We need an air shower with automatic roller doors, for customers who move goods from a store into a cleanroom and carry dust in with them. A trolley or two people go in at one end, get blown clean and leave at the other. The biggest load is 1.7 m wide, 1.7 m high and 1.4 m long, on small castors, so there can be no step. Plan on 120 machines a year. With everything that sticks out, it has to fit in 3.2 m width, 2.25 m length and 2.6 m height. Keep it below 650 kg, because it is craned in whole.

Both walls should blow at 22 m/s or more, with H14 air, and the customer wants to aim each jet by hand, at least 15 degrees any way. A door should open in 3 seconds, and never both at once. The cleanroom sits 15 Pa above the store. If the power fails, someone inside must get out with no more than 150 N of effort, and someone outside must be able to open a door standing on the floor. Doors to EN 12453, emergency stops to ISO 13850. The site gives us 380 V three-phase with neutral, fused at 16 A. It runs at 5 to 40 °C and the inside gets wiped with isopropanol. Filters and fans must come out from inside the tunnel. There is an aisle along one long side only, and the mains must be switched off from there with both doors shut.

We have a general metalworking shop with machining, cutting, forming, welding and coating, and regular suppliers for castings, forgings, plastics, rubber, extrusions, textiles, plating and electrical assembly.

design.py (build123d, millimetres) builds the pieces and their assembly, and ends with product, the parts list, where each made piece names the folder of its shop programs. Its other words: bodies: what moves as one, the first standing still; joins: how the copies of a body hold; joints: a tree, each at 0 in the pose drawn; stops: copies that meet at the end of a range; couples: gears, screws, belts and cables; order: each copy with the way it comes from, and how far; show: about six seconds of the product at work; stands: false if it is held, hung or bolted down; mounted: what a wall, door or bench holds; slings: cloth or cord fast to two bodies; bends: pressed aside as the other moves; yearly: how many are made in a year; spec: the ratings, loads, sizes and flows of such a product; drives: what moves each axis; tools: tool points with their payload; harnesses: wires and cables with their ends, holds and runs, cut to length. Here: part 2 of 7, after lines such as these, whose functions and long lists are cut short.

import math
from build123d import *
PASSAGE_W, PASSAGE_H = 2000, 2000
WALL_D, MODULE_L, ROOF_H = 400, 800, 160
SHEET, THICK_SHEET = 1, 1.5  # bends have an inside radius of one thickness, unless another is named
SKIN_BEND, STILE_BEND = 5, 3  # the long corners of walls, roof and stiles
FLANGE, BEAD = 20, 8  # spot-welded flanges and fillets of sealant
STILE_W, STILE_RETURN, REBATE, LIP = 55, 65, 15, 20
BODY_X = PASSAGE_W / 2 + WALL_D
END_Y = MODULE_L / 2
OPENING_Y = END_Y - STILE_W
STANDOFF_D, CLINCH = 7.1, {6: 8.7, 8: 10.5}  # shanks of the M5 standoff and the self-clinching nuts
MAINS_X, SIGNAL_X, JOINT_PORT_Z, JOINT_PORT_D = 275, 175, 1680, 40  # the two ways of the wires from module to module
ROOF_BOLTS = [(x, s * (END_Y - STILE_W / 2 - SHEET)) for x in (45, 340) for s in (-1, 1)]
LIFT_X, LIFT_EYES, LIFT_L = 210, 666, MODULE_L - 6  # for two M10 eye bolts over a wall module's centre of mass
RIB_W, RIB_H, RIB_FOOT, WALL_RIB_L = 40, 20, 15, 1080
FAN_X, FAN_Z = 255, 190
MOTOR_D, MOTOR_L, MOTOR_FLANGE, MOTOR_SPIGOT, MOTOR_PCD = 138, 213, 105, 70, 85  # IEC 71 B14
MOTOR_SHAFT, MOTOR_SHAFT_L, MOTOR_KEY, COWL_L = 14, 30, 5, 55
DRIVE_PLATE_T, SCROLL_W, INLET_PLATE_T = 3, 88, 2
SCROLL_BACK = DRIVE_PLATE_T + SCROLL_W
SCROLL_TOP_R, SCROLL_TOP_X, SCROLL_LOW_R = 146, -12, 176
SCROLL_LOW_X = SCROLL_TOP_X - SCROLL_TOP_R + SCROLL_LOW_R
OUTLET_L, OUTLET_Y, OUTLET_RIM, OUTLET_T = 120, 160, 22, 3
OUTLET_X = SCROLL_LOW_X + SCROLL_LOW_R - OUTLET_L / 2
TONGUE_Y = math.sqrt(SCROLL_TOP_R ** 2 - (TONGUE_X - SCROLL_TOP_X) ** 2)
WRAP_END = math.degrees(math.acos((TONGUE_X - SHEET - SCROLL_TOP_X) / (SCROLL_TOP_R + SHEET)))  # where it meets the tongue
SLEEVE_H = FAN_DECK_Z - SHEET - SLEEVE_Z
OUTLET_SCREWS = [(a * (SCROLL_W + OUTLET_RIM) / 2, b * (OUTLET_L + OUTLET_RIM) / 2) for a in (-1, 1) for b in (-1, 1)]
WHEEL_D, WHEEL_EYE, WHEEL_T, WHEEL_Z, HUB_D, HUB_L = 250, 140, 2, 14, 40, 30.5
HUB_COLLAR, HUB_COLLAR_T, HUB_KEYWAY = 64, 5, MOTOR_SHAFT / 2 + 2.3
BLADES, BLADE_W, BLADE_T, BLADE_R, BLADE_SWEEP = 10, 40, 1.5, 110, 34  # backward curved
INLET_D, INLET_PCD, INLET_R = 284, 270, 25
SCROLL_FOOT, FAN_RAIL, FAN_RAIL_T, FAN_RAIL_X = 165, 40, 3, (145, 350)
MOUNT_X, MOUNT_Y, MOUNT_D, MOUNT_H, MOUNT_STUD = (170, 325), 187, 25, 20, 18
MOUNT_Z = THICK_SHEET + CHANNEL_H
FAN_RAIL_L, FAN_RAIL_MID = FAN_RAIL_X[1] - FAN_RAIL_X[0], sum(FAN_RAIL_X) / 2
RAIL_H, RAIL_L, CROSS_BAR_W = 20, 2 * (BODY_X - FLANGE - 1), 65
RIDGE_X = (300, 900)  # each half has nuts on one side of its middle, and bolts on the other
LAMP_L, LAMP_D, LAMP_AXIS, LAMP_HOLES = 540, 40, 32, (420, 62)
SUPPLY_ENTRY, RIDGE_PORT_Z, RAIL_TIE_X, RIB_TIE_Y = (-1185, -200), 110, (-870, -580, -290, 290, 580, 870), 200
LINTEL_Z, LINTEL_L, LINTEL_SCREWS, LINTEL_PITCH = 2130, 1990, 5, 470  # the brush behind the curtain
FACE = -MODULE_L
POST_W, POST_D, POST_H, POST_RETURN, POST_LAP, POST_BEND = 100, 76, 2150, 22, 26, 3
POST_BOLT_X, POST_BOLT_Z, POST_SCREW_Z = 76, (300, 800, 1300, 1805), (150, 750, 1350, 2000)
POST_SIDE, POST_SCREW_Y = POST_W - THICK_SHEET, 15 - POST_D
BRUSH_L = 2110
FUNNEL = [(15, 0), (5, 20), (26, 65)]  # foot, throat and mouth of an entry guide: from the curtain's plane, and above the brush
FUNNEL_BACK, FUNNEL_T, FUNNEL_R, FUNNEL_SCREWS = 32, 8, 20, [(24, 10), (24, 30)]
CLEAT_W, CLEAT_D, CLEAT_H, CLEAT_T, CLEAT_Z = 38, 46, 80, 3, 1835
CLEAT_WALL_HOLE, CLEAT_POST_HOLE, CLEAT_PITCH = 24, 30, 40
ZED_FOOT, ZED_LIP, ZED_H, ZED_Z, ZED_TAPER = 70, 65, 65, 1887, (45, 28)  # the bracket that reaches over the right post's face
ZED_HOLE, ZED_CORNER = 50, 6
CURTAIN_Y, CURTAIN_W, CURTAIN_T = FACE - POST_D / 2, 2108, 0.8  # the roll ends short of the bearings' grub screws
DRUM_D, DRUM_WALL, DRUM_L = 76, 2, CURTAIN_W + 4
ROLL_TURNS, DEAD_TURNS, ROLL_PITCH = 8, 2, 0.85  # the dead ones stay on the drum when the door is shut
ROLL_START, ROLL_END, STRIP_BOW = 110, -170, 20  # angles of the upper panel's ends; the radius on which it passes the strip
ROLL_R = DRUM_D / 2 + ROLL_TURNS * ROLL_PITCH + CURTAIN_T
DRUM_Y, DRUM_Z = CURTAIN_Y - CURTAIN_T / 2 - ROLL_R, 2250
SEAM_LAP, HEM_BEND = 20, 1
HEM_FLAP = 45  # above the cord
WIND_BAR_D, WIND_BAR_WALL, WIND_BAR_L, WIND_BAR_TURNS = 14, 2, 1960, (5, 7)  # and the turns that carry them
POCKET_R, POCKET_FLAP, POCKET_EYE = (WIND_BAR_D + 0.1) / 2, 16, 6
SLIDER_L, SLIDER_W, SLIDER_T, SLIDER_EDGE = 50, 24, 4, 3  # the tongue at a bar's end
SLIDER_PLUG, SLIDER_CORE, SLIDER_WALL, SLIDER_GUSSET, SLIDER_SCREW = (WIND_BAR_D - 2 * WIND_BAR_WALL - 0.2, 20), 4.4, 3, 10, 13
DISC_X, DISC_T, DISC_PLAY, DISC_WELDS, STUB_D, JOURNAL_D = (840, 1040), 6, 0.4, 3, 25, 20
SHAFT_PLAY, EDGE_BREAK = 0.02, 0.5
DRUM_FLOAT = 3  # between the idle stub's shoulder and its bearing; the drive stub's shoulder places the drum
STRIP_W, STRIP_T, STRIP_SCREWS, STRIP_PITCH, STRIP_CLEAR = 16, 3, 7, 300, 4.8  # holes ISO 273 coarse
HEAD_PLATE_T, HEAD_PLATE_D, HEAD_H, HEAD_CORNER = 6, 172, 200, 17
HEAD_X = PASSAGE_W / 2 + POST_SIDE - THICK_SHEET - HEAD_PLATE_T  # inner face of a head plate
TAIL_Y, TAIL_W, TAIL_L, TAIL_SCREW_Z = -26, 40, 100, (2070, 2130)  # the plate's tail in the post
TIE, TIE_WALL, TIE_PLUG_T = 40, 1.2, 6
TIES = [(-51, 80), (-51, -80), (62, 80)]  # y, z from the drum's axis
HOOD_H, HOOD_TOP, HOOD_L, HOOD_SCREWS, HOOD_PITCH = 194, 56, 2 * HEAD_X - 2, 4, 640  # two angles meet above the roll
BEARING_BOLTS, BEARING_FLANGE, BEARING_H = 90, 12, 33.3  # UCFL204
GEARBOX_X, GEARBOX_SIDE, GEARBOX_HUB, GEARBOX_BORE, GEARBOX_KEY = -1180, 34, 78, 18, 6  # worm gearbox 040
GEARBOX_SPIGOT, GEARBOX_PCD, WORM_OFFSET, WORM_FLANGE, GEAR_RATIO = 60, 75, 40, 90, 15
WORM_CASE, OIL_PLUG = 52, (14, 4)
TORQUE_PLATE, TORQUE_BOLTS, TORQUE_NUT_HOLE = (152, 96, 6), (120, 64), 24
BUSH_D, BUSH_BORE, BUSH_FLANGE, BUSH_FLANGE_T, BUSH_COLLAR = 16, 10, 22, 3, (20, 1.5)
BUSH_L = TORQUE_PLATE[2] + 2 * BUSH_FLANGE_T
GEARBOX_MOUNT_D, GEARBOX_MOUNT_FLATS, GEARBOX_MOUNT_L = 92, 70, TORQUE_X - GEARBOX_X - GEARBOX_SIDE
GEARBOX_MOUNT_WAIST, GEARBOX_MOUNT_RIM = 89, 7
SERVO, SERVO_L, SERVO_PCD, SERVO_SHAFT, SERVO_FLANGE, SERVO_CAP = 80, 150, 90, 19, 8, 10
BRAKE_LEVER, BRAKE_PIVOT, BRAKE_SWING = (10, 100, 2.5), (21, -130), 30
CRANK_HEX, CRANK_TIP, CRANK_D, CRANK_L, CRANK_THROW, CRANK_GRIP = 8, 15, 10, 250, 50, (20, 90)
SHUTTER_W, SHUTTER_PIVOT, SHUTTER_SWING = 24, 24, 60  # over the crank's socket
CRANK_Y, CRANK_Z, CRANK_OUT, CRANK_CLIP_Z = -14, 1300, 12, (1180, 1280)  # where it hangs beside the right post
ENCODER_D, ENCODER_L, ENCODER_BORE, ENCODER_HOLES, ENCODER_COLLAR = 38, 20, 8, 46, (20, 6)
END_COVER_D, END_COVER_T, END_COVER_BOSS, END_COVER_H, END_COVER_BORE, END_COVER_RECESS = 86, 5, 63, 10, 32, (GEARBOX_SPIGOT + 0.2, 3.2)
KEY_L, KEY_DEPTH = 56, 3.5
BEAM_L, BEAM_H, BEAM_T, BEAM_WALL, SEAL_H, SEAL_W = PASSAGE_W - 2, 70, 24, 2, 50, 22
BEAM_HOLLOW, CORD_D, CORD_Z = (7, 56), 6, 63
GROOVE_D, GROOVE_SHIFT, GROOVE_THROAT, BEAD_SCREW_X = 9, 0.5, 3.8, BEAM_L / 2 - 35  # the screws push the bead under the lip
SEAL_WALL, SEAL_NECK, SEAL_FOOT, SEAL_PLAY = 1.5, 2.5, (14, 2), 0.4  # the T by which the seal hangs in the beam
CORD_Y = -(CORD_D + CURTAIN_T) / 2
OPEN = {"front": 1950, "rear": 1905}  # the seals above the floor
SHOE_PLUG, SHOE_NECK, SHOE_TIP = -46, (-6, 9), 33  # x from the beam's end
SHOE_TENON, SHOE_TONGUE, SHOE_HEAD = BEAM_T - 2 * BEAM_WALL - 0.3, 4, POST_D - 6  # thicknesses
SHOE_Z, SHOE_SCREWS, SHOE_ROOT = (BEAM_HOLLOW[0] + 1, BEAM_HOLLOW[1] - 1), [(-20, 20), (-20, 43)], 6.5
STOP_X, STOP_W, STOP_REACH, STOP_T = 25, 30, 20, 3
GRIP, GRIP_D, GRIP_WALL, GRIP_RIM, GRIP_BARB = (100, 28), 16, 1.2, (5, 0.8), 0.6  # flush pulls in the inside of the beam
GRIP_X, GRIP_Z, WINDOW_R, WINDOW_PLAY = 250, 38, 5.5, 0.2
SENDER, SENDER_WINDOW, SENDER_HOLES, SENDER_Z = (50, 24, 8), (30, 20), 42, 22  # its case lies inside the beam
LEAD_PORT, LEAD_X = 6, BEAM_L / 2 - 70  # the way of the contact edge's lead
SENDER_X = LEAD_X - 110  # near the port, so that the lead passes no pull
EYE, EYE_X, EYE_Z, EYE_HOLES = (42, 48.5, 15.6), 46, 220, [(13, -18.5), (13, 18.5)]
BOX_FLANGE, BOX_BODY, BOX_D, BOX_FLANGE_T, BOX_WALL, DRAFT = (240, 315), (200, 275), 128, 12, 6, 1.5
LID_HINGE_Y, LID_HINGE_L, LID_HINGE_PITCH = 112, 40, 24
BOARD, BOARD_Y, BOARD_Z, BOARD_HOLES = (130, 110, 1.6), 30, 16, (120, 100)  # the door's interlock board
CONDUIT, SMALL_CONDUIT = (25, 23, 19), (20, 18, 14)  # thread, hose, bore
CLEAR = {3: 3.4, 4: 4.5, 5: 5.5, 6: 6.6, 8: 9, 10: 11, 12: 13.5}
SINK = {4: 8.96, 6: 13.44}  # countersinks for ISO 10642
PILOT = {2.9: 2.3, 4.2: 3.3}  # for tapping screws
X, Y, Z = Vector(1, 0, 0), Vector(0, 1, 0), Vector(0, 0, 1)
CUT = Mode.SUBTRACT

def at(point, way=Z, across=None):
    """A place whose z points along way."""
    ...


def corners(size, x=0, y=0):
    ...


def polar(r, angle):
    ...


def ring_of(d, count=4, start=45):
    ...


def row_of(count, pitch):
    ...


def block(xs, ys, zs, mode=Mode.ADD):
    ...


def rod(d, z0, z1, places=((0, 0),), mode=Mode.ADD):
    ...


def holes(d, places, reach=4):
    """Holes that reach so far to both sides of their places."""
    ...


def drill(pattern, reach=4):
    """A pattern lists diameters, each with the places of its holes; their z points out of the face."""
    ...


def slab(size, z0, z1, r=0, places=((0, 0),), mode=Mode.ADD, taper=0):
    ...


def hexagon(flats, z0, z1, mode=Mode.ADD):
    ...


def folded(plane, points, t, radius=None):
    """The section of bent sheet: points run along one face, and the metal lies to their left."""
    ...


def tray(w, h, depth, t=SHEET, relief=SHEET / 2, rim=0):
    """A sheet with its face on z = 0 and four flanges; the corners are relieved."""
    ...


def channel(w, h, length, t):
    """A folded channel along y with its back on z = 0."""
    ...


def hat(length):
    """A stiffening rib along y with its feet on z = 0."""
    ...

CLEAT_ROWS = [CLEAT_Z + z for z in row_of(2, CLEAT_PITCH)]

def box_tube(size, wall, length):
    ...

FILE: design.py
def scroll_plate(t):
    low, out, knee = -SCROLL_LOW_R - 4, OUTLET_X + OUTLET_L / 2 + 6, MOUNT_Z + MOUNT_H + FAN_RAIL + 3 - FAN_Z
    with BuildSketch() as outline:
        Polygon((-SCROLL_FOOT, low), (SCROLL_FOOT, low), (SCROLL_FOOT, knee), (out, knee + out - SCROLL_FOOT), (out, OUTLET_Y),
                (-SCROLL_FOOT / 2, OUTLET_Y), (-SCROLL_FOOT, OUTLET_Y - SCROLL_FOOT / 2), align=None)
        fillet(outline.vertices(), 3)
    extrude(outline.sketch, t)


def make_scroll_drive_plate():
    with BuildPart() as piece:
        scroll_plate(DRIVE_PLATE_T)
        holes(MOTOR_SPIGOT + 0.2, [(0, 0)])  # IEC 71 B14
        holes(CLEAR[6], ring_of(MOTOR_PCD))
    return piece.part


def make_scroll_inlet_plate():
    with BuildPart() as piece:
        scroll_plate(INLET_PLATE_T)
        holes(WHEEL_D + 4, [(0, 0)])  # the wheel goes in here
        holes(4, ring_of(INLET_PCD))  # tapped M4
    return piece.part


def make_scroll_wrap():
    """From the tongue over the top, round the bottom and up the outlet."""
    with BuildPart() as piece:
        with BuildSketch():
            with BuildLine():
                ends = []
                for t in (0, SHEET):
                    top_r, low_r = SCROLL_TOP_R + t, SCROLL_LOW_R + t
                    tongue = Vector(polar(top_r, WRAP_END)) + X * SCROLL_TOP_X
                    ThreePointArc(tongue, (SCROLL_TOP_X, top_r), (SCROLL_TOP_X - top_r, 0))
                    ThreePointArc((SCROLL_LOW_X - low_r, 0), (SCROLL_LOW_X, -low_r), (SCROLL_LOW_X + low_r, 0))
                    Line((SCROLL_LOW_X + low_r, 0), (SCROLL_LOW_X + low_r, OUTLET_Y))
                    ends.append((tongue, (SCROLL_LOW_X + low_r, OUTLET_Y)))
                for a, b in zip(*ends):
                    Line(a, b)
            make_face()
        extrude(amount=SCROLL_W)
    return piece.part


def make_scroll_tongue():
    with BuildPart() as piece:
        block((0, OUTLET_Y - round(TONGUE_Y) + 1), (0, SCROLL_W), (0, SHEET))
    return piece.part


def outlet_frame(z0, z1, hole):
    slab((SCROLL_W + 2 * OUTLET_RIM, OUTLET_L + 2 * OUTLET_RIM), z0, z1, 5)
    slab((SCROLL_W, OUTLET_L), z0, z1, mode=CUT)
    rod(hole, z0, z1, OUTLET_SCREWS, CUT)


def make_outlet_flange():
    with BuildPart() as piece:
        outlet_frame(-OUTLET_T, 0, 5)  # tapped M5
    return piece.part


def make_outlet_sleeve():
    """A fabric duct connector between two frames; the upper one is tapped."""
    with BuildPart() as piece:
        slab((SCROLL_W + 2, OUTLET_L + 2), 0, SLEEVE_H, 1)
        slab((SCROLL_W, OUTLET_L), 0, SLEEVE_H, mode=CUT)
        outlet_frame(0, OUTLET_T, CLEAR[5])
        outlet_frame(SLEEVE_H - OUTLET_T, SLEEVE_H, 5)
    return piece.part


def make_fan_rail():
    with BuildPart() as piece:
        with BuildSketch(Plane.YZ):
            Rectangle(FAN_RAIL, FAN_RAIL_T, align=Align.MIN)
            Rectangle(FAN_RAIL_T, FAN_RAIL, align=Align.MIN)
        extrude(amount=FAN_RAIL_L / 2, both=True)
        holes(CLEAR[6], [(x - FAN_RAIL_MID, MOUNT_Y - SCROLL_FOOT) for x in MOUNT_X])
    return piece.part


def make_fan_mount():
    with BuildPart() as piece:
        rod(MOUNT_D, 0, MOUNT_H)
        rod(6, -MOUNT_STUD, MOUNT_H + MOUNT_STUD)
    return piece.part


def make_wheel_hub():
    with BuildPart() as piece:
        rod(HUB_D, 0, HUB_L)
        rod(HUB_COLLAR, WHEEL_Z - HUB_COLLAR_T, WHEEL_Z)
        chamfer(piece.edges().group_by(Axis.Z)[0] + piece.edges().group_by(Axis.Z)[-1], 0.5)
        rod(MOTOR_SHAFT, 0, HUB_L, mode=CUT)
        chamfer(piece.edges().group_by(Axis.Z)[0].sort_by(SortBy.RADIUS)[0], 0.5)
        block((0, HUB_KEYWAY), (-MOTOR_KEY / 2, MOTOR_KEY / 2), (0, HUB_L), CUT)  # keyway, DIN 6885
    return piece.part


def make_wheel_disc():
    return washer(HUB_D + 0.2, WHEEL_D, WHEEL_T)


def make_wheel_shroud():
    return washer(WHEEL_EYE, WHEEL_D, WHEEL_T)


def make_wheel_blade():
    """Rolled to one radius; its tip trails its root."""
    with BuildPart() as piece:
        with BuildSketch():
            with BuildLine():
                RadiusArc((WHEEL_EYE / 2 + 4, 0), polar(WHEEL_D / 2 - 1, -BLADE_SWEEP), BLADE_R)
            trace(line_width=BLADE_T)
        extrude(amount=BLADE_W, dir=Z)
    return piece.part


def make_inlet_cone():
    """A bell mouth whose throat dips 3 into the wheel's eye."""
    depth = SCROLL_BACK + INLET_PLATE_T - (WHEEL_Z + 2 * WHEEL_T + BLADE_W) + 3
    throat = WHEEL_EYE / 2 - 2
    with BuildPart() as piece:
        revolve(folded(Plane.XZ, [(throat, -depth), (throat, 0), (INLET_D / 2, 0)], SHEET, INLET_R), Axis.Z)
        holes(CLEAR[4], ring_of(INLET_PCD))
    return piece.part


def make_inlet_guard():
    slot, web = 9, 2
    with BuildPart() as piece:
        rod(INLET_D, 0, SHEET)
        with BuildSketch():
            for r in range(99, 20, -slot - web):
                Circle(r)
                Circle(r - slot, mode=CUT)
            with PolarLocations(0, 2, 45, 180):
                Rectangle(INLET_D, 2 * web, mode=CUT)
        extrude(amount=SHEET, mode=CUT)
        holes(CLEAR[4], ring_of(INLET_PCD))
    return piece.part


# ======== Roof ========

def make_roof_pan():
    with BuildPart() as piece:
        extrude(folded(Plane.YZ, [(END_Y, 0), (END_Y, ROOF_H), (-END_Y, ROOF_H), (-END_Y, 0)], SHEET, SKIN_BEND), BODY_X, both=True)
        for d, side in ((CLEAR[8], -1), (CLINCH[8], 1)):
            holes(d, [at((side * x, END_Y, ROOF_H / 2), Y) for x in RIDGE_X])
        holes(CONDUIT[0] + 0.4, [(*SUPPLY_ENTRY, ROOF_H)])
        holes(CLEAR[12], [(x, -LIFT_EYES / 2, ROOF_H) for x in row_of(2, PASSAGE_W + 2 * LIFT_X)])
        holes(JOINT_PORT_D, [at((0, END_Y, RIDGE_PORT_Z), Y)])
        holes(PILOT[4.2], [at((x, -END_Y, LINTEL_Z - PASSAGE_H), Y) for x in row_of(LINTEL_SCREWS, LINTEL_PITCH)])
    return piece.part


def make_roof_cap():
    with BuildPart() as piece:
        tray(MODULE_L - 2 * SHEET, ROOF_H - SHEET, FLANGE, relief=SKIN_BEND - 2 * SHEET)
    return piece.part


RAIL_HOLES = [(CLINCH[6], [at((s * (PASSAGE_W / 2 + x), 0, 0), -Z) for x, y in ROOF_BOLTS if y > 0 for s in (-1, 1)])]


def make_roof_rail():
    """A stock channel that spans the passage and is bolted down on both walls; one leg is spot-welded inside the pan."""
    with BuildPart() as piece:
        with BuildSketch(Plane.YZ):
            Rectangle(STILE_W, RAIL_H, align=(Align.CENTER, Align.MIN))
            with Locations((0, SHEET)):
                Rectangle(STILE_W - 2 * SHEET, RAIL_H, align=(Align.CENTER, Align.MIN), mode=CUT)
        extrude(amount=RAIL_L / 2, both=True)
        drill(RAIL_HOLES)
    return piece.part


def make_cross_bar():
    with BuildPart() as piece:
        channel(CROSS_BAR_W, RAIL_H, 2 * (OPENING_Y - SHEET), SHEET)
    return piece.part


def make_roof_rib():
    with BuildPart() as piece:
        hat(MODULE_L - 14)
        holes(PILOT[4.2], [(0, y, RIB_H) for y in row_of(2, LAMP_HOLES[1])])
    return piece.part


def make_lamp():
    """A sealed LED tube in two clamps whose feet stand on z = 0."""
    with BuildPart() as piece:
        rod(LAMP_D, -LAMP_L / 2, LAMP_L / 2, [at((0, 0, LAMP_AXIS), X)])
        clamps = [(x, 0) for x in row_of(2, LAMP_HOLES[0])]
        slab((20, LAMP_HOLES[1] + 14), 0, 2, 3, clamps)
        slab((20, 20), 0, LAMP_AXIS, 0, clamps)
        rod(LAMP_D + 3, -10, 10, [at((x, 0, LAMP_AXIS), X) for x, _ in clamps])
        holes(CLEAR[4], corners(LAMP_HOLES))
    return piece.part


# ======== Door posts. Origin on the floor at the passage's corner; side is 1 on the right ========

def funnel_screws(side, half):
    """On the return of the post (half 1) or of its cover (-1)."""
    return [at((0, half * y - POST_D / 2, BRUSH_L + z), X * -side) for y, z in FUNNEL_SCREWS]


def post_holes(side):
    def on_side(y, rows):
        return [at((side * POST_SIDE, y, z), X * side) for z in rows]

    return [(CLEAR[8], [at((side * POST_BOLT_X, 0, z), Y) for z in POST_BOLT_Z] + on_side(TAIL_Y, TAIL_SCREW_Z)),
            (PILOT[4.2], on_side(POST_SCREW_Y, POST_SCREW_Z)),
            (CLEAR[4], funnel_screws(side, 1)),
            (PILOT[2.9], on_side(CRANK_Y, CRANK_CLIP_Z)) if side > 0 else (CLINCH[6], on_side(-CLEAT_POST_HOLE, CLEAT_ROWS))]


def post_cover_holes(side):
    return [(CLEAR[4], [at((side * POST_W, POST_SCREW_Y, z), X * side) for z in POST_SCREW_Z] + funnel_screws(side, -1)),
            (PILOT[4.2], [at((side * (EYE_X + x), -POST_D, EYE_Z + z), -Y) for x, z in EYE_HOLES])]


def upright(section, side, pattern):
    with BuildPart() as piece:
        extrude(folded(Plane.XY, section, THICK_SHEET, POST_BEND), POST_H, dir=Z)
        if side < 0:
            mirror(about=Plane.YZ, mode=Mode.REPLACE)
        drill(pattern)
    return piece.part


def post(side):
    return upright([(POST_SIDE, 5 - POST_D), (POST_SIDE, 0), (0, 0), (0, -POST_RETURN)], side, post_holes(side))


def post_cover(side):
    return upright([(0, POST_RETURN - POST_D), (0, -POST_D), (POST_W, -POST_D), (POST_W, POST_LAP - POST_D)], side, post_cover_holes(side))


def make_left_post():
    return post(-1)


def make_right_post():
    return post(1)


def make_left_post_cover():
    return post_cover(-1)


def make_right_post_cover():
    return post_cover(1)


def make_post_cleat():
    with BuildPart() as piece:
        extrude(folded(Plane.XY, [(CLEAT_W, 0), (0, 0), (0, -CLEAT_D)], CLEAT_T), CLEAT_H / 2, both=True)
        for z in row_of(2, CLEAT_PITCH):
            holes(CLEAR[6], [at((CLEAT_WALL_HOLE, 0, z), Y), at((0, -CLEAT_POST_HOLE, z), X)])
    return piece.part


def make_post_bracket():
    """A Z: its foot is bolted to the wall, and its lip holds the right post and its cover against it."""
    (run, fall), top = ZED_TAPER, ZED_H / 2
    with BuildPart() as piece:
        extrude(folded(Plane.XY, [(ZED_FOOT, 0), (0, 0), (0, -POST_D), (-ZED_LIP, -POST_D)], CLEAT_T), top, both=True)
        with BuildSketch(Plane.XZ) as outline:
            Polygon((-ZED_LIP, -top), (ZED_FOOT, -top), (ZED_FOOT, top), (run - ZED_LIP, top), (-ZED_LIP, top - fall), align=None)
            fillet(outline.vertices(), ZED_CORNER)
        extrude(amount=POST_D + CLEAT_T, dir=-Y, mode=Mode.INTERSECT)
        holes(CLEAR[6], [at((ZED_HOLE, 0, z), Y) for z in row_of(2, CLEAT_PITCH)])
    return piece.part


def make_door_stop():
    """An angle in the post; the shoe lands on its face at z = 0."""
    with BuildPart() as piece:
        extrude(folded(Plane.YZ, [(0, -STOP_W), (0, 0), (-STOP_REACH, 0)], STOP_T), STOP_W / 2, both=True)
    return piece.part


def make_brush():
    """A brush strip whose carrier clips over the post's edge; its bristles touch the curtain, whose middle is y = 0."""
    edge = POST_D / 2 - POST_RETURN
    with BuildPart() as piece:
        length = (-BRUSH_L / 2, BRUSH_L / 2)
        block((-2, 6), (edge - 2, edge + 8), length)
        block((0, 4), (CURTAIN_T / 2, edge), length)
        block((0, THICK_SHEET), (edge, edge + 8), length, CUT)
    return piece.part


FUNNEL_HOLES = [(PILOT[4.2], [Pos(x, y, FUNNEL_T / 2) for x, y in FUNNEL_SCREWS])]


def make_entry_guide():
    """Two make a funnel at the top of a post, which leads the fabric and the wind bars' tongues in between the brushes."""
    with BuildPart() as piece:
        with BuildSketch() as outline:
            Polygon((FUNNEL_BACK, 0), (FUNNEL_BACK, FUNNEL[-1][1]), *FUNNEL[::-1], align=None)
            fillet(outline.vertices().sort_by(Axis.X)[1:], 2)
            fillet(outline.vertices().sort_by(Axis.X)[0], FUNNEL_R)
        extrude(amount=FUNNEL_T / 2, both=True)
        drill(FUNNEL_HOLES, FUNNEL_T)
    return piece.part


def make_lintel_brush():
    """Its holder is screwed to the roof's face (z = 0). The curtain sweeps its bristles up; they reach 50, and the shut curtain hangs at 44."""
    length, holder, tuft = (-LINTEL_L / 2, LINTEL_L / 2), 10, 4
    bow = (POST_D - CURTAIN_T) / 2 - holder - tuft / 2
    with BuildPart() as piece:
        block(length, (-8, 16), (0, 2))
        block(length, (8, 16), (0, holder))
        with BuildSketch(Plane.YZ):
            add(band((bow + 12, holder), bow - tuft / 2, 90, 90, tuft))
        extrude(amount=LINTEL_L / 2, both=True)
        holes(CLEAR[4], [(x, 0) for x in row_of(LINTEL_SCREWS, LINTEL_PITCH)])
    return piece.part


def make_hand_crank():
    """Its hexagon goes into the tail of the door motor's shaft, past the shutter. It drops out when it is let go, and cannot be left in."""
    grip_d, grip_l = CRANK_GRIP
    end = -CRANK_L - 2 * CRANK_D - grip_l
    with BuildPart() as piece:
        with BuildLine(Plane.XZ):
            FilletPolyline((0, 0), (0, -CRANK_L), (CRANK_THROW, -CRANK_L), (CRANK_THROW, end + grip_l), radius=1.5 * CRANK_D)
        with BuildSketch():
            Circle(CRANK_D / 2)
        sweep()
        hexagon(CRANK_HEX, 0, CRANK_TIP)
        rod(grip_d, end, end + grip_l, [(CRANK_THROW, 0)])
    return piece.part


def make_crank_clip():
    with BuildPart() as piece:
        slab((CRANK_D + 3, 14), 0, CRANK_OUT + 4)
        slab((CRANK_D - 1.5, 14), 2, CRANK_OUT + 4, mode=CUT)
        holes(CRANK_D, [at((0, 0, CRANK_OUT), Y)], 8)
        holes(CLEAR[3], [(0, 0)])
    return piece.part


def make_door_eye():
    with BuildPart() as piece:
        slab(EYE, 0, EYE[2], 3)
        block((-EYE[0] / 2 - 1, 0), (-16, 16), (3, EYE[2] - 3))  # its lens
        holes(CLEAR[4], EYE_HOLES, 20)
    return piece.part


# ======== Door head and drive. Round pieces have z along the drum ========

TAIL_HOLES = [(8, [Pos(FACE - DRUM_Y + TAIL_Y, z - DRUM_Z, HEAD_PLATE_T) for z in TAIL_SCREW_Z])]  # tapped M8
STRIP_HOLES = [at((0, DRUM_D / 2, z), Y) for z in row_of(STRIP_SCREWS, STRIP_PITCH)]
WELD_HOLES = [(DISC_T, [at((x, y, s * (DISC_X[0] + DISC_T / 2)), (x, y, 0)) for x, y in ring_of(DRUM_D, DISC_WELDS, 30) for s in (-1, 1)])]
TORQUE_HOLES = [(6, [Pos(x, y, HEAD_PLATE_T) for x, y in corners(TORQUE_BOLTS)])]  # tapped M6
BEARING_EARS = [(x, 0) for x in row_of(2, BEARING_BOLTS)]
HOOD_HOLES = [(x, 0) for x in row_of(HOOD_SCREWS, HOOD_PITCH)]


def head_plate():
    """Origin on the drum's axis; x points to the wall, y up. Its tail stands in the post."""
    back = FACE - DRUM_Y
    with BuildSketch() as outline:
        with Locations((back, 0)):
            Rectangle(HEAD_PLATE_D, HEAD_H, align=(Align.MAX, Align.CENTER))
        chamfer(outline.vertices().group_by(Axis.X)[0], HEAD_CORNER)
        with Locations((back + TAIL_Y, -HEAD_H / 2)):
            RectangleRounded(TAIL_W, 2 * TAIL_L, 5)
    extrude(outline.sketch, HEAD_PLATE_T)
    holes(JOURNAL_D + 15, [(0, 0)], 10)
    holes(CLEAR[10], BEARING_EARS, 10)  # UCFL204
    holes(CLEAR[8], TIES, 10)
    drill(TAIL_HOLES, 10)


def make_idle_head_plate():
    with BuildPart() as piece:
        head_plate()
    return piece.part


def make_drive_head_plate():
    with BuildPart() as piece:
        head_plate()
        drill(TORQUE_HOLES, 10)
    return piece.part


def make_torque_plate():
    """The gearbox rides on the drum's stub; this plate keeps it from turning through four rubber bushes, and comes off with it."""
    with BuildPart() as piece:
        slab(TORQUE_PLATE, 0, TORQUE_PLATE[2], BUSH_D)
        holes(JOURNAL_D + 15, [(0, 0)], 10)
        holes(TORQUE_NUT_HOLE, BEARING_EARS, 10)
        holes(BUSH_D, corners(TORQUE_BOLTS), 10)
        with Locations(*[(x, y, TORQUE_PLATE[2]) for x, y in ring_of(GEARBOX_PCD)]):
            CounterSinkHole(CLEAR[6] / 2, SINK[6] / 2, counter_sink_angle=90)
    return piece.part


def make_torque_bush():
    """Its flange keeps the gearbox against the stub's shoulder."""
    with BuildPart() as piece:
        rod(BUSH_D, 0, BUSH_L)
        rod(BUSH_FLANGE, BUSH_L - BUSH_FLANGE_T, BUSH_L)
        holes(BUSH_BORE, [(0, 0)], BUSH_L)
    return piece.part


def make_bush_sleeve():
    with BuildPart() as piece:
        rod(BUSH_BORE, 0, BUSH_L)
        rod(BUSH_COLLAR[0], BUSH_L, BUSH_L + BUSH_COLLAR[1])
        holes(CLEAR[6], [(0, 0)], 2 * BUSH_L)
    return piece.part


def make_tie_tube():
    """The upper ones carry the hoods."""
    with BuildPart() as piece:
        add(box_tube((TIE, TIE), TIE_WALL, 2 * HEAD_X))
        holes(PILOT[4.2], [at((0, TIE / 2, x), Y) for x, _ in HOOD_HOLES])
    return piece.part


def make_roll_hood():
    """An angle that lies on an upper tie (z = 0); two of them cover a roll in front, above and behind."""
    with BuildPart() as piece:
        extrude(folded(Plane.YZ, [(-TIE / 2, -HOOD_H), (-TIE / 2, 0), (HOOD_TOP, 0)], SHEET), HOOD_L / 2, both=True)
        holes(CLEAR[4], HOOD_HOLES)
    return piece.part


def make_tie_plug():
    with BuildPart() as piece:
        slab((TIE - 2 * TIE_WALL - 0.2,) * 2, -TIE_PLUG_T, 0, 3)
        holes(8, [(0, 0)], 10)  # tapped M8
    return piece.part


def make_drum_tube():
    with BuildPart() as piece:
        with BuildSketch():
            Circle(DRUM_D / 2)
            Circle(DRUM_D / 2 - DRUM_WALL, mode=CUT)
        extrude(amount=DRUM_L / 2, both=True)
        holes(4, STRIP_HOLES)  # tapped M4
        drill(WELD_HOLES)  # for the plug welds of the inner discs
    return piece.part


def make_drum_disc():
    return washer(STUB_D + 0.2, DRUM_D - 2 * DRUM_WALL - DISC_PLAY, DISC_T)


STUB_X = DISC_X[0] - 8  # from this inner end, each step of a stub shaft is a diameter and where it ends, from the door's middle
SHOULDER_X = HEAD_X - BEARING_H
IDLE_STEPS = [(STUB_D, SHOULDER_X - DRUM_FLOAT), (JOURNAL_D - SHAFT_PLAY, HEAD_X + 4)]
DRIVE_STEPS = [(STUB_D, SHOULDER_X), (JOURNAL_D - SHAFT_PLAY, -GEARBOX_X - GEARBOX_HUB / 2),
               (GEARBOX_BORE - SHAFT_PLAY, -GEARBOX_X + GEARBOX_HUB / 2 - 2),
               (ENCODER_BORE - SHAFT_PLAY, -GEARBOX_X + GEARBOX_SIDE + END_COVER_H + ENCODER_L + ENCODER_COLLAR[1])]


def stub(steps):
    with BuildPart() as piece:
        for d, x in steps:
            rod(d, 0, x - STUB_X)
        ends = piece.edges().filter_by(GeomType.CIRCLE).group_by(Axis.Z)
        chamfer([end.sort_by(SortBy.RADIUS)[-1] for end in ends], EDGE_BREAK)
    return piece.part


def make_idle_stub():
    return stub(IDLE_STEPS)


def make_drive_stub():
    with BuildPart() as piece:
        add(stub(DRIVE_STEPS))
        with BuildSketch(Plane(origin=(0, GEARBOX_BORE / 2 - KEY_DEPTH, -GEARBOX_X - STUB_X), x_dir=Z, z_dir=Y)):
            SlotOverall(KEY_L, GEARBOX_KEY)  # keyseat, DIN 6885
        extrude(amount=GEARBOX_KEY, mode=CUT)
    return piece.part


def make_drum_key():
    with BuildPart() as piece:
        with BuildSketch():
            SlotOverall(KEY_L, GEARBOX_KEY)
        extrude(amount=GEARBOX_KEY)
    return piece.part


def make_bearing_housing():
    with BuildPart() as piece:
        flank = math.degrees(math.acos((30 - 11.5) / (BEARING_BOLTS / 2)))
        (x0, y0), (x1, y1) = polar(30, flank), polar(11.5, flank)
        half = [(x0, -y0), (BEARING_BOLTS / 2 + x1, -y1), (BEARING_BOLTS / 2 + x1, y1), (x0, y0)]
        with BuildSketch():
            Polygon(*half, *[(-x, -y) for x, y in half], align=None)
            Circle(30)
            with Locations(*BEARING_EARS):
                Circle(11.5)
        extrude(amount=BEARING_FLANGE)
        rod(55, 0, 24)
        rod(6, 0, 36, [at((0, 0, 18), Y)])  # grease nipple
        holes(28.3, [(0, 0)], 40)
        rod(36.1, 9.9, 20.1, mode=CUT)
        holes(12, BEARING_EARS, 20)
    return piece.part


GRUBS = [at((0, 0, BEARING_H - 4.8), polar(1, angle)) for angle in (90, 210)]


def make_bearing_ring():
    with BuildPart() as piece:
        rod(28.2, 2.3, BEARING_H)
        rod(36, 10, 20)
        holes(JOURNAL_D, [(0, 0)], 40)
        rod(6, 0, 20, GRUBS, CUT)
    return piece.part


MOUNT_PROFILE = [(GEARBOX_SPIGOT / 2, EDGE_BREAK), (GEARBOX_SPIGOT / 2 + EDGE_BREAK, 0), (GEARBOX_MOUNT_D / 2 - EDGE_BREAK, 0), (GEARBOX_MOUNT_D / 2, EDGE_BREAK),
                 (GEARBOX_MOUNT_D / 2, GEARBOX_MOUNT_RIM), (GEARBOX_MOUNT_WAIST / 2, GEARBOX_MOUNT_RIM + 3)]  # one end, from the bore to the waist


def make_gearbox_mount():
    """It holds the gearbox off the torque plate; its flats clear the bearing's bolts."""
    with BuildPart() as piece:
        with BuildSketch(Plane.XZ):
            Polygon(*MOUNT_PROFILE, *[(r, GEARBOX_MOUNT_L - z) for r, z in MOUNT_PROFILE[::-1]], align=None)
        revolve(axis=Axis.Z)
        slab((GEARBOX_MOUNT_FLATS, 2 * GEARBOX_MOUNT_D), 0, GEARBOX_MOUNT_L, mode=Mode.INTERSECT)
        rod(CLEAR[6], 0, GEARBOX_MOUNT_L, ring_of(GEARBOX_PCD), CUT)
    return piece.part


WORM = at((-WORM_OFFSET, -WORM_FLANGE, 0), Y, X)  # the motor's seat on the gearbox


def make_gearbox_housing():
    with BuildPart() as piece:
        block((-62, 50), (-50, 50), (-20, 20))
        rod(90, -GEARBOX_SIDE, GEARBOX_SIDE)
        rod(GEARBOX_SPIGOT - 0.04, -GEARBOX_SIDE - 3, GEARBOX_SIDE + 3)
        for s in (-1, 1):
            for xs in ((-71.5, -65), (43.5, 50)):
                block(xs, (-50, 50), (s * 20, s * 35.5))  # feet
            block((-66, 50), (-50, 50), (s * 20, s * 24))
            block((-71.5, 50), (s * 46, s * 50), (-33, 33))
        rod(WORM_CASE, 0, WORM_FLANGE + 50, [WORM])
        plug = at((-WORM_OFFSET - WORM_CASE / 2 - OIL_PLUG[1], 0, 0), -X)
        rod(OIL_PLUG[0], -2 * OIL_PLUG[1], 0, [plug])
        with BuildSketch(Plane(plug)):
            RegularPolygon(3, 6, major_radius=False)
        extrude(amount=-OIL_PLUG[1], mode=CUT)
        with BuildSketch(Plane(WORM)):
            RectangleRounded(SERVO + 4, SERVO + 4, 6)
        extrude(amount=10)
        holes(6.5, [at((x, y, z), X) for x in (-68, 47) for y, z in corners((70, 60))])
        holes(6, [(x, y, s * GEARBOX_SIDE) for x, y in ring_of(GEARBOX_PCD) for s in (-1, 1)], 12)
        holes(6, [WORM * Pos(p) for p in ring_of(SERVO_PCD)], 10)
        rod(70, 0, 4, [WORM], CUT)
        rod(28.2, 0, WORM_FLANGE + 44, [WORM], CUT)
        rod(34.2, 11.9, 22.1, [WORM], CUT)
        holes(30.1, [(0, 0)], GEARBOX_HUB)
        rod(54, -12.1, 12.1, mode=CUT)
    return piece.part


def make_gearbox_wheel():
    with BuildPart() as piece:
        rod(30, -GEARBOX_HUB / 2, GEARBOX_HUB / 2)
        rod(50, -12, 12)
        holes(GEARBOX_BORE, [(0, 0)], GEARBOX_HUB)
        block((-GEARBOX_KEY / 2, GEARBOX_KEY / 2), (0, GEARBOX_BORE / 2 + 2.8), (-GEARBOX_HUB, GEARBOX_HUB), CUT)
    return piece.part


def make_gearbox_worm():
    with BuildPart() as piece:
        rod(28, 5, WORM_FLANGE + 43.8)
        rod(34, 12, 22)
        rod(SERVO_SHAFT, 0, 37, mode=CUT)
        block((-3, 3), (0, SERVO_SHAFT / 2 + 2.8), (0, 37), CUT)
    return piece.part


BRAKE = at((-SERVO / 2, *BRAKE_PIVOT), -X, -Y)  # the release lever's pivot on the motor
SHUTTER = at((SHUTTER_PIVOT, 0, -SERVO_L), -Z, -X)


def make_door_motor():
    with BuildPart() as piece:
        slab((SERVO, SERVO), SERVO_CAP + 1 - SERVO_L, 0, 5)
        slab((SERVO - 2, SERVO - 2), -SERVO_L, 0, 4)
        slab((SERVO, SERVO), -SERVO_L, SERVO_CAP - SERVO_L, 5)  # the end cap
        slab((16, 16), -SERVO_L, -SERVO_FLANGE, 4, corners((SERVO - 12,) * 2), CUT)  # room for its screws
        rod(69.96, 0, 3)
        holes(CLEAR[6], ring_of(SERVO_PCD), 10)
        rod(SERVO_SHAFT + 0.1, -SERVO_L, 4, mode=CUT)
        rod(40.2, -100.1, -14.9, mode=CUT)
        rod(6.1, -6, 0, [BRAKE, SHUTTER], CUT)
        rod(8.1, -10.1, -5.9, [BRAKE, SHUTTER], CUT)
    return piece.part


def make_door_motor_shaft():
    with BuildPart() as piece:
        rod(SERVO_SHAFT, 2 - SERVO_L, 35)
        rod(40, -100, -15)
        block((-3, 3), (0, SERVO_SHAFT / 2 + 2.5), (8, 33))
        hexagon(CRANK_HEX + 0.1, -SERVO_L, CRANK_TIP + 2 - SERVO_L, CUT)  # for the hand crank
    return piece.part


def make_brake_lever():
    """It lifts the brake for as long as it is held aside."""
    w, length, t = BRAKE_LEVER
    with BuildPart() as piece:
        slab(BRAKE_LEVER, 0.1, t, 4, [(0, (length - w) / 2)])
        rod(6, -6, t)
        rod(8, -10, -6)
    return piece.part


def make_crank_shutter():
    """It springs shut over the crank's socket. Swung aside, its spindle forces the motor's safety switch open, and the crank keeps it there."""
    t = BRAKE_LEVER[2]
    with BuildPart() as piece:
        slab((SHUTTER_PIVOT + SHUTTER_W, SHUTTER_W), 0.1, t, 10, [(SHUTTER_PIVOT / 2, 0)])
        rod(6, -6, t)
        rod(8, -10, -6)
    return piece.part

def make_end_cover():
    """It closes the gearbox's free side and carries the encoder."""
    with BuildPart() as piece:
        rod(END_COVER_D, 0, END_COVER_T)
        rod(END_COVER_BOSS, 0, END_COVER_H)
        chamfer(piece.edges().group_by(Axis.Z)[-1], EDGE_BREAK)
        rod(END_COVER_RECESS[0], 0, END_COVER_RECESS[1], mode=CUT)
        chamfer(piece.edges().group_by(Axis.Z)[0], EDGE_BREAK)
        rod(END_COVER_BORE, 0, END_COVER_H, mode=CUT)
        holes(CLEAR[6], ring_of(GEARBOX_PCD), 10)
        holes(3, ring_of(ENCODER_HOLES, 2, 0), 2 * END_COVER_H)  # tapped M3
    return piece.part


def make_encoder():
    with BuildPart() as piece:
        rod(ENCODER_D, 0, ENCODER_L)
        chamfer(piece.edges().group_by(Axis.Z)[-1], 1.5)
        slab((ENCODER_HOLES + 8, 10), 0, 1, 3)  # spring plate
        holes(CLEAR[3], ring_of(ENCODER_HOLES, 2, 0))
        rod(16.1, 0, ENCODER_L, mode=CUT)
    return piece.part


ENCODER_GRUB = at((0, 0, ENCODER_L + ENCODER_COLLAR[1] / 2), Y)


def make_encoder_hub():
    """A hollow shaft right through, with its set collar outside."""
    d, length = ENCODER_COLLAR
    with BuildPart() as piece:
        rod(16, 0, ENCODER_L + length)
        rod(d, ENCODER_L + 0.1, ENCODER_L + length)
        holes(ENCODER_BORE, [(0, 0)], 2 * ENCODER_L)
        rod(3, 0, d, [ENCODER_GRUB], CUT)
    return piece.part


# ======== Curtain. Sections are drawn with x toward the wall and y up, and run along z ========

def band(centre, r, start, sweep, t=CURTAIN_T):
    """A curved stretch whose inside has radius r."""
    return strap([(centre, r, start, sweep)], t)


def strap(bows, t=CURTAIN_T):
    """Fabric that runs clockwise over these bows, and straight from each to the next. A bow is a centre, an inside radius, a start and a sweep."""
    with BuildSketch() as section:
        with BuildLine():
            ends = []
            for layer in (0, t):
                arcs = []
                for centre, r, start, sweep in bows:
                    arcs.append(CenterArc(centre, r + layer, start, sweep))
                for arc, following in zip(arcs, arcs[1:]):
                    Line(arc @ 0, following @ 1)
                ends.append((arcs[0] @ 1, arcs[-1] @ 0))
            for a, b in zip(*ends):
                Line(a, b)
        make_face()
    return section.sketch


def wind_up():
    """Lays the upper panel round the drum, each turn over the strip and over the wind bars wound in so far; gives its bows and the bars' places."""
    humps, bows, bars = [(Y * (STRIP_TOP - math.sqrt(STRIP_BOW ** 2 - (STRIP_W / 2) ** 2)), STRIP_BOW)], [], []
    centre, r, arrives = Vector(), DRUM_D / 2, ROLL_START
    for turn in range(1, ROLL_TURNS + 1):
        for next_centre, next_r in [*humps, (Vector(), DRUM_D / 2 + turn * ROLL_PITCH)]:
            step = next_centre - centre
            leaves = math.degrees(math.atan2(step.Y, step.X) + math.acos((r - next_r) / step.length))
            bows.append((centre, r, leaves, (arrives - leaves) % 360))
            centre, r, arrives = next_centre, next_r, leaves
        humps = [(middle, radius + ROLL_PITCH) for middle, radius in humps]
        if turn in WIND_BAR_TURNS:
            bars.append(Rot(0, 0, arrives) * Pos(r + 2 * CURTAIN_T + POCKET_R, 0) * Rot(0, 180, 0))
            humps.append((bars[-1].position, POCKET_R + ROLL_PITCH))
    return [*bows, (centre, r, ROLL_END, (arrives - ROLL_END) % 360)], bars


def stretches(bows):
    """From the drum outward: each bow's inside radius and sweep, and the straight length that follows it."""
    straights = [math.sqrt((b - a).length ** 2 - (r - next_r) ** 2) for (a, r, *_), (b, next_r, *_) in zip(bows, bows[1:])]
    return [(r, sweep, straight) for (_, r, _, sweep), straight in zip(bows, [*straights, 0])]


def round_roll(length):
    """The angle that so much of the lower panel takes up on the roll."""
    return math.degrees(length / (ROLL_R + CURTAIN_T / 2))


STRIP_TOP = DRUM_D / 2 + CURTAIN_T + STRIP_T
ROLL_BOWS, WIND_BARS = wind_up()
WOUND_ON = {end: clear - min(OPEN.values()) for end, clear in OPEN.items()}  # of the lower panel, beyond its seam
DROP = {end: DRUM_Z - (clear + SEAL_H + CORD_Z) for end, clear in OPEN.items()}  # from the drum's axis to the cord
NOTCH_H, NOTCH_X = BEAM_H - CORD_Z + 2, BEAM_L / 2 - 0.5  # the hem is cut away beside the beam


def make_curtain_roll():
    """The curtain's upper panel as it lies wound on the drum; the strip clamps its end."""
    with BuildPart() as piece:
        extrude(strap(ROLL_BOWS), CURTAIN_W / 2, both=True)
        holes(CLEAR[4], STRIP_HOLES, 2)
    return piece.part


def hem_knee(r):
    """Fabric that has gone round a core of radius r bends back to lie on itself: by this angle, about this centre."""
    reach = r + CURTAIN_T + HEM_BEND
    back = math.degrees(math.acos((ROLL_PITCH + HEM_BEND - r) / reach))
    return back, Vector(polar(reach, 180 - back))


def hem(r, flap):
    """A loop round a core about the origin, and its two ends, which stand so high and are welded on each other."""
    back, knee = hem_knee(r)
    with BuildSketch() as section:
        with Locations((r, 0)):
            Rectangle(CURTAIN_T, flap, align=Align.MIN)
        add(band((0, 0), r, 180 - back, 180 + back))
        add(band(knee, HEM_BEND, -back, back))
        with Locations(knee + X * HEM_BEND):
            Rectangle(CURTAIN_T, flap - knee.Y, align=Align.MIN)
    return section.sketch


def curtain(end):
    """The lower panel, alike on both doors: lapped and welded to the upper one, and hemmed round a cord in the bottom beam."""
    hanging = DROP[end] - NOTCH_H
    with BuildPart() as piece:
        with BuildSketch():
            add(band((0, 0), ROLL_R, 0, round_roll(WOUND_ON[end] + SEAM_LAP)))
            with Locations((ROLL_R, 0)):
                Rectangle(CURTAIN_T, hanging, align=(Align.MIN, Align.MAX))
        extrude(amount=CURTAIN_W / 2, both=True)
        extrude(Pos(ROLL_R - CORD_D / 2, -DROP[end]) * hem(CORD_D / 2, HEM_FLAP), NOTCH_X, both=True)
    return piece.part


def make_front_curtain():
    return curtain("front")


def make_rear_curtain():
    return curtain("rear")


BAR_ENDS = [at((0, 0, s * WIND_BAR_L / 2), Z * s, X) for s in (-1, 1)]
BAR_SCREWS = [at((0, -WIND_BAR_D / 2, z), -Y) for z in row_of(2, WIND_BAR_L - 2 * SLIDER_SCREW)]


def make_bar_pocket():
    """A sleeve that is welded across the inside of the curtain. The heads of the bar's two screws stand in its eyes; without them the bar draws out."""
    with BuildPart() as piece:
        extrude(hem(POCKET_R, POCKET_FLAP), WIND_BAR_L / 2, both=True)
        holes(POCKET_EYE, BAR_SCREWS, 2)
    return piece.part


def make_wind_bar():
    """Springy tube that ends short of the posts. A push of 100 N stresses it to half its yield; a harder one draws its tongues out of the posts."""
    with BuildPart() as piece:
        with BuildSketch():
            Circle(WIND_BAR_D / 2)
            Circle(WIND_BAR_D / 2 - WIND_BAR_WALL, mode=CUT)
        extrude(amount=WIND_BAR_L / 2, both=True)
        holes(PILOT[2.9], BAR_SCREWS)
    return piece.part


def slider_core():
    length = SLIDER_PLUG[1]
    return Pos(0, 0, -length) * Solid.make_cone(SLIDER_CORE / 2, SLIDER_CORE / 2 - length * math.tan(math.radians(DRAFT / 2)), length)


def make_bar_slider():
    """A plug in the wind bar's end (z = 0), and a flat tongue that lies on the curtain, runs between the brushes and hands the air's push to the post."""
    (plug_d, plug_l), collar = SLIDER_PLUG, WIND_BAR_D / 2
    middle, lean = POCKET_R + CURTAIN_T - SLIDER_T / 2, collar * math.tan(math.radians(DRAFT))
    with BuildPart() as piece:
        with BuildSketch():
            with Locations((middle, 0)):
                for turn in (90, -90):
                    Trapezoid(SLIDER_T, SLIDER_W / 2, 90 - math.degrees(math.atan((SLIDER_T - SLIDER_EDGE) / SLIDER_W)), rotation=turn + 90, align=(Align.CENTER, Align.MIN))
            fillet(vertices().group_by(Axis.Y)[0] + vertices().group_by(Axis.Y)[-1], 0.45 * SLIDER_EDGE)
        extrude(amount=SLIDER_L)
        with BuildSketch(Plane.YZ):
            with Locations((0, SLIDER_L / 2)):
                SlotOverall(SLIDER_L - 2 * lean, SLIDER_W + 1, rotation=90)
        extrude(amount=WIND_BAR_D, mode=Mode.INTERSECT)
        with BuildSketch(Plane.XZ):
            Polygon((0, -plug_l), (plug_d / 2 - EDGE_BREAK, -plug_l), (plug_d / 2, 2 * EDGE_BREAK - plug_l), (plug_d / 2, 0), (collar, 0),
                    (collar, SLIDER_WALL - lean), (0, SLIDER_WALL), align=None)
        revolve(axis=Axis.Z)
        with BuildSketch(Plane.XZ):
            Polygon((1 - collar, 1), (middle, 1), (middle, SLIDER_GUSSET + 1), (1 - collar, SLIDER_WALL), align=None)
        extrude(amount=SLIDER_WALL / 2, both=True)
        add(slider_core(), mode=CUT)
        holes(3, [at((0, 0, -SLIDER_SCREW), Y)], collar)  # the screw pins it
    return piece.part


def make_curtain_strip():
    with BuildPart() as piece:
        slab((CURTAIN_W, STRIP_W), -STRIP_T, 0)
        with GridLocations(STRIP_PITCH, 1, STRIP_SCREWS, 1):
            CounterSinkHole(STRIP_CLEAR / 2, SINK[4] / 2, counter_sink_angle=90)
    return piece.part


def make_curtain_cord():
    with BuildPart() as piece:
        Cylinder(CORD_D / 2, BEAM_L)
    return piece.part


def on_beam(points):
    """On its inner face, each so far along and so high."""
    return [at((BEAM_T / 2, y, z), X) for z, y in points]


BEAM_HOLES = [(CLEAR[4], on_beam((s * (BEAM_L / 2 + z), y) for z, y in SHOE_SCREWS for s in (-1, 1))),
              (PILOT[2.9], on_beam((SENDER_X + z, SENDER_Z) for z in row_of(2, SENDER_HOLES)))]
BEAM_WINDOWS = [(GRIP, -GRIP_X, GRIP_Z), (GRIP, GRIP_X, GRIP_Z), (SENDER_WINDOW, SENDER_X, SENDER_Z)]
BEAD_HOLES = [(4, on_beam((s * BEAD_SCREW_X, CORD_Z) for s in (-1, 1)))]  # tapped M4
BEAM_LEAD_HOLE = [(LEAD_PORT, [at((0, 0, LEAD_X), -Y)])]
SEAL_LEAD_HOLE = [(LEAD_PORT, [at((0, BEAM_WALL + SEAL_FOOT[1], LEAD_X), Y)])]


def make_bottom_beam():
    """A hollow profile with a bead groove above and a T-slot for the seal below."""
    bottom = (Align.CENTER, Align.MIN)
    with BuildPart() as piece:
        with BuildSketch():
            RectangleRounded(BEAM_T, BEAM_H, 2, align=bottom)
            with Locations((0, BEAM_HOLLOW[0])):
                RectangleRounded(BEAM_T - 2 * BEAM_WALL, BEAM_HOLLOW[1] - BEAM_HOLLOW[0], 1, align=bottom, mode=CUT)
            with Locations((CORD_Y + GROOVE_SHIFT, CORD_Z - GROOVE_SHIFT)):
                Circle(GROOVE_D / 2, mode=CUT)
                Rectangle(GROOVE_THROAT, BEAM_H, align=Align.MIN, mode=CUT)
            Rectangle(SEAL_NECK + SEAL_PLAY, BEAM_WALL, align=bottom, mode=CUT)
            with Locations((0, BEAM_WALL)):
                Rectangle(SEAL_FOOT[0] + SEAL_PLAY, SEAL_FOOT[1] + SEAL_PLAY, align=bottom, mode=CUT)
        extrude(amount=BEAM_L / 2, both=True)
        drill(BEAM_HOLES)
        drill(BEAD_HOLES + BEAM_LEAD_HOLE, BEAM_T / 2)
        with BuildSketch(Plane.ZY.offset(-BEAM_T / 2)):
            for size, along, high in BEAM_WINDOWS:
                with Locations((along, high)):
                    RectangleRounded(*size, WINDOW_R)
        extrude(amount=BEAM_WALL, mode=CUT)
    return piece.part


def make_floor_seal():
    top = (Align.CENTER, Align.MAX)
    with BuildPart() as piece:
        with BuildSketch():
            for inset, mode in ((0, Mode.ADD), (SEAL_WALL, CUT)):
                with Locations((0, -inset)):
                    Rectangle(SEAL_W - 2 * inset, SEAL_H - SEAL_W / 2 - inset, align=top, mode=mode)
                with Locations((0, SEAL_W / 2 - SEAL_H)):
                    Circle(SEAL_W / 2 - inset, mode=mode)
            with Locations((0, BEAM_WALL)):
                Rectangle(SEAL_NECK, BEAM_WALL, align=top)
                Rectangle(*SEAL_FOOT, align=(Align.CENTER, Align.MIN))
        extrude(amount=BEAM_L / 2, both=True)
        drill(SEAL_LEAD_HOLE, 10)
    return piece.part


def make_contact_edge():
    """The switch strip that lies in the floor seal's nose."""
    with BuildPart() as piece:
        with BuildSketch():
            Circle(SEAL_W / 2 - SEAL_WALL)
            Circle(SEAL_W / 2 - 2 * SEAL_WALL, mode=CUT)
        extrude(amount=BEAM_L / 2 - 10, both=True)
    return piece.part


def make_edge_sender():
    with BuildPart() as piece:
        slab(SENDER, 0, SHEET, 3)
        slab([side - 2 * WINDOW_PLAY for side in SENDER_WINDOW], -SENDER[2], 0, WINDOW_R)
        holes(CLEAR[3], [(x, 0) for x in row_of(2, SENDER_HOLES)])
    return piece.part


def make_beam_shoe():
    """A plug in the beam's end (x = 0), a tongue between the brushes, and a head that slides on the post's steel and cannot leave its slot."""
    half = [(SHOE_PLUG, SHOE_TENON), (SHOE_NECK[0], SHOE_TENON), *[(x, SHOE_TONGUE) for x in SHOE_NECK], (SHOE_NECK[1], SHOE_HEAD), (SHOE_TIP, SHOE_HEAD)]
    with BuildPart() as piece:
        with BuildSketch(Plane.XY.offset(SHOE_Z[0])) as outline:
            Polygon(*[(x, -t / 2) for x, t in half], *[(x, t / 2) for x, t in half[::-1]], align=None)
            fillet(outline.vertices().filter_by_position(Axis.Y, -SHOE_TONGUE, SHOE_TONGUE), SHOE_ROOT)
        extrude(amount=SHOE_Z[1] - SHOE_Z[0])
        holes(PILOT[4.2], [at((x, 0, z), Y) for x, z in SHOE_SCREWS], BEAM_T)
    return piece.part


def make_beam_grip():
    """By these a person inside lifts the shut curtain without power, with 100 N at most. They pass the roof's edge with 25 to spare,
    and the sloping floor lets the fingers slide out when the beam rises by itself."""
    (w, h), (rim, proud) = [side - 2 * WINDOW_PLAY for side in GRIP], GRIP_RIM
    with BuildPart() as hollow:
        slab((w - 2 * GRIP_WALL, h - 2 * GRIP_WALL), GRIP_WALL - GRIP_D, proud, WINDOW_R - GRIP_WALL)
        slope = Plane((0, -h / 2, -2 * BEAM_WALL - GRIP_WALL), z_dir=Y + Z)
        split(bisect_by=slope.offset(GRIP_WALL))
    with BuildPart() as piece:
        slab((w, h), -GRIP_D, 0, WINDOW_R)
        split(bisect_by=slope)
        slab((w + 2 * rim, h + 2 * rim), 0, proud, WINDOW_R + rim)
        with BuildSketch(Plane.XZ):
            Polygon((w / 2, -BEAM_WALL), (w / 2, -3 * BEAM_WALL), (w / 2 + GRIP_BARB, -BEAM_WALL), align=None)
            mirror(about=Plane.YZ)
        extrude(amount=h / 4, both=True)
        add(hollow.part, mode=CUT)
    return piece.part


# ======== Control box, buttons, sensors and switchgear ========

def hinge_screw_holes(z):
    return [(4, [at((BOX_FLANGE[0] / 2, s * LID_HINGE_Y + y, z), X) for s in (-1, 1) for y in row_of(2, LID_HINGE_PITCH)])]  # tapped M4


def roots(part, z):
    """The edges along which walls and bosses stand on the face at this height."""
    face = part.faces().filter_by(Plane.XY).filter_by_position(Axis.Z, z - 0.1, z + 0.1).sort_by(SortBy.AREA)[-1]
    return [edge for wire in face.inner_wires() for edge in wire.edges()]


BOARD_SCREWS = corners(BOARD_HOLES, 0, BOARD_Y)
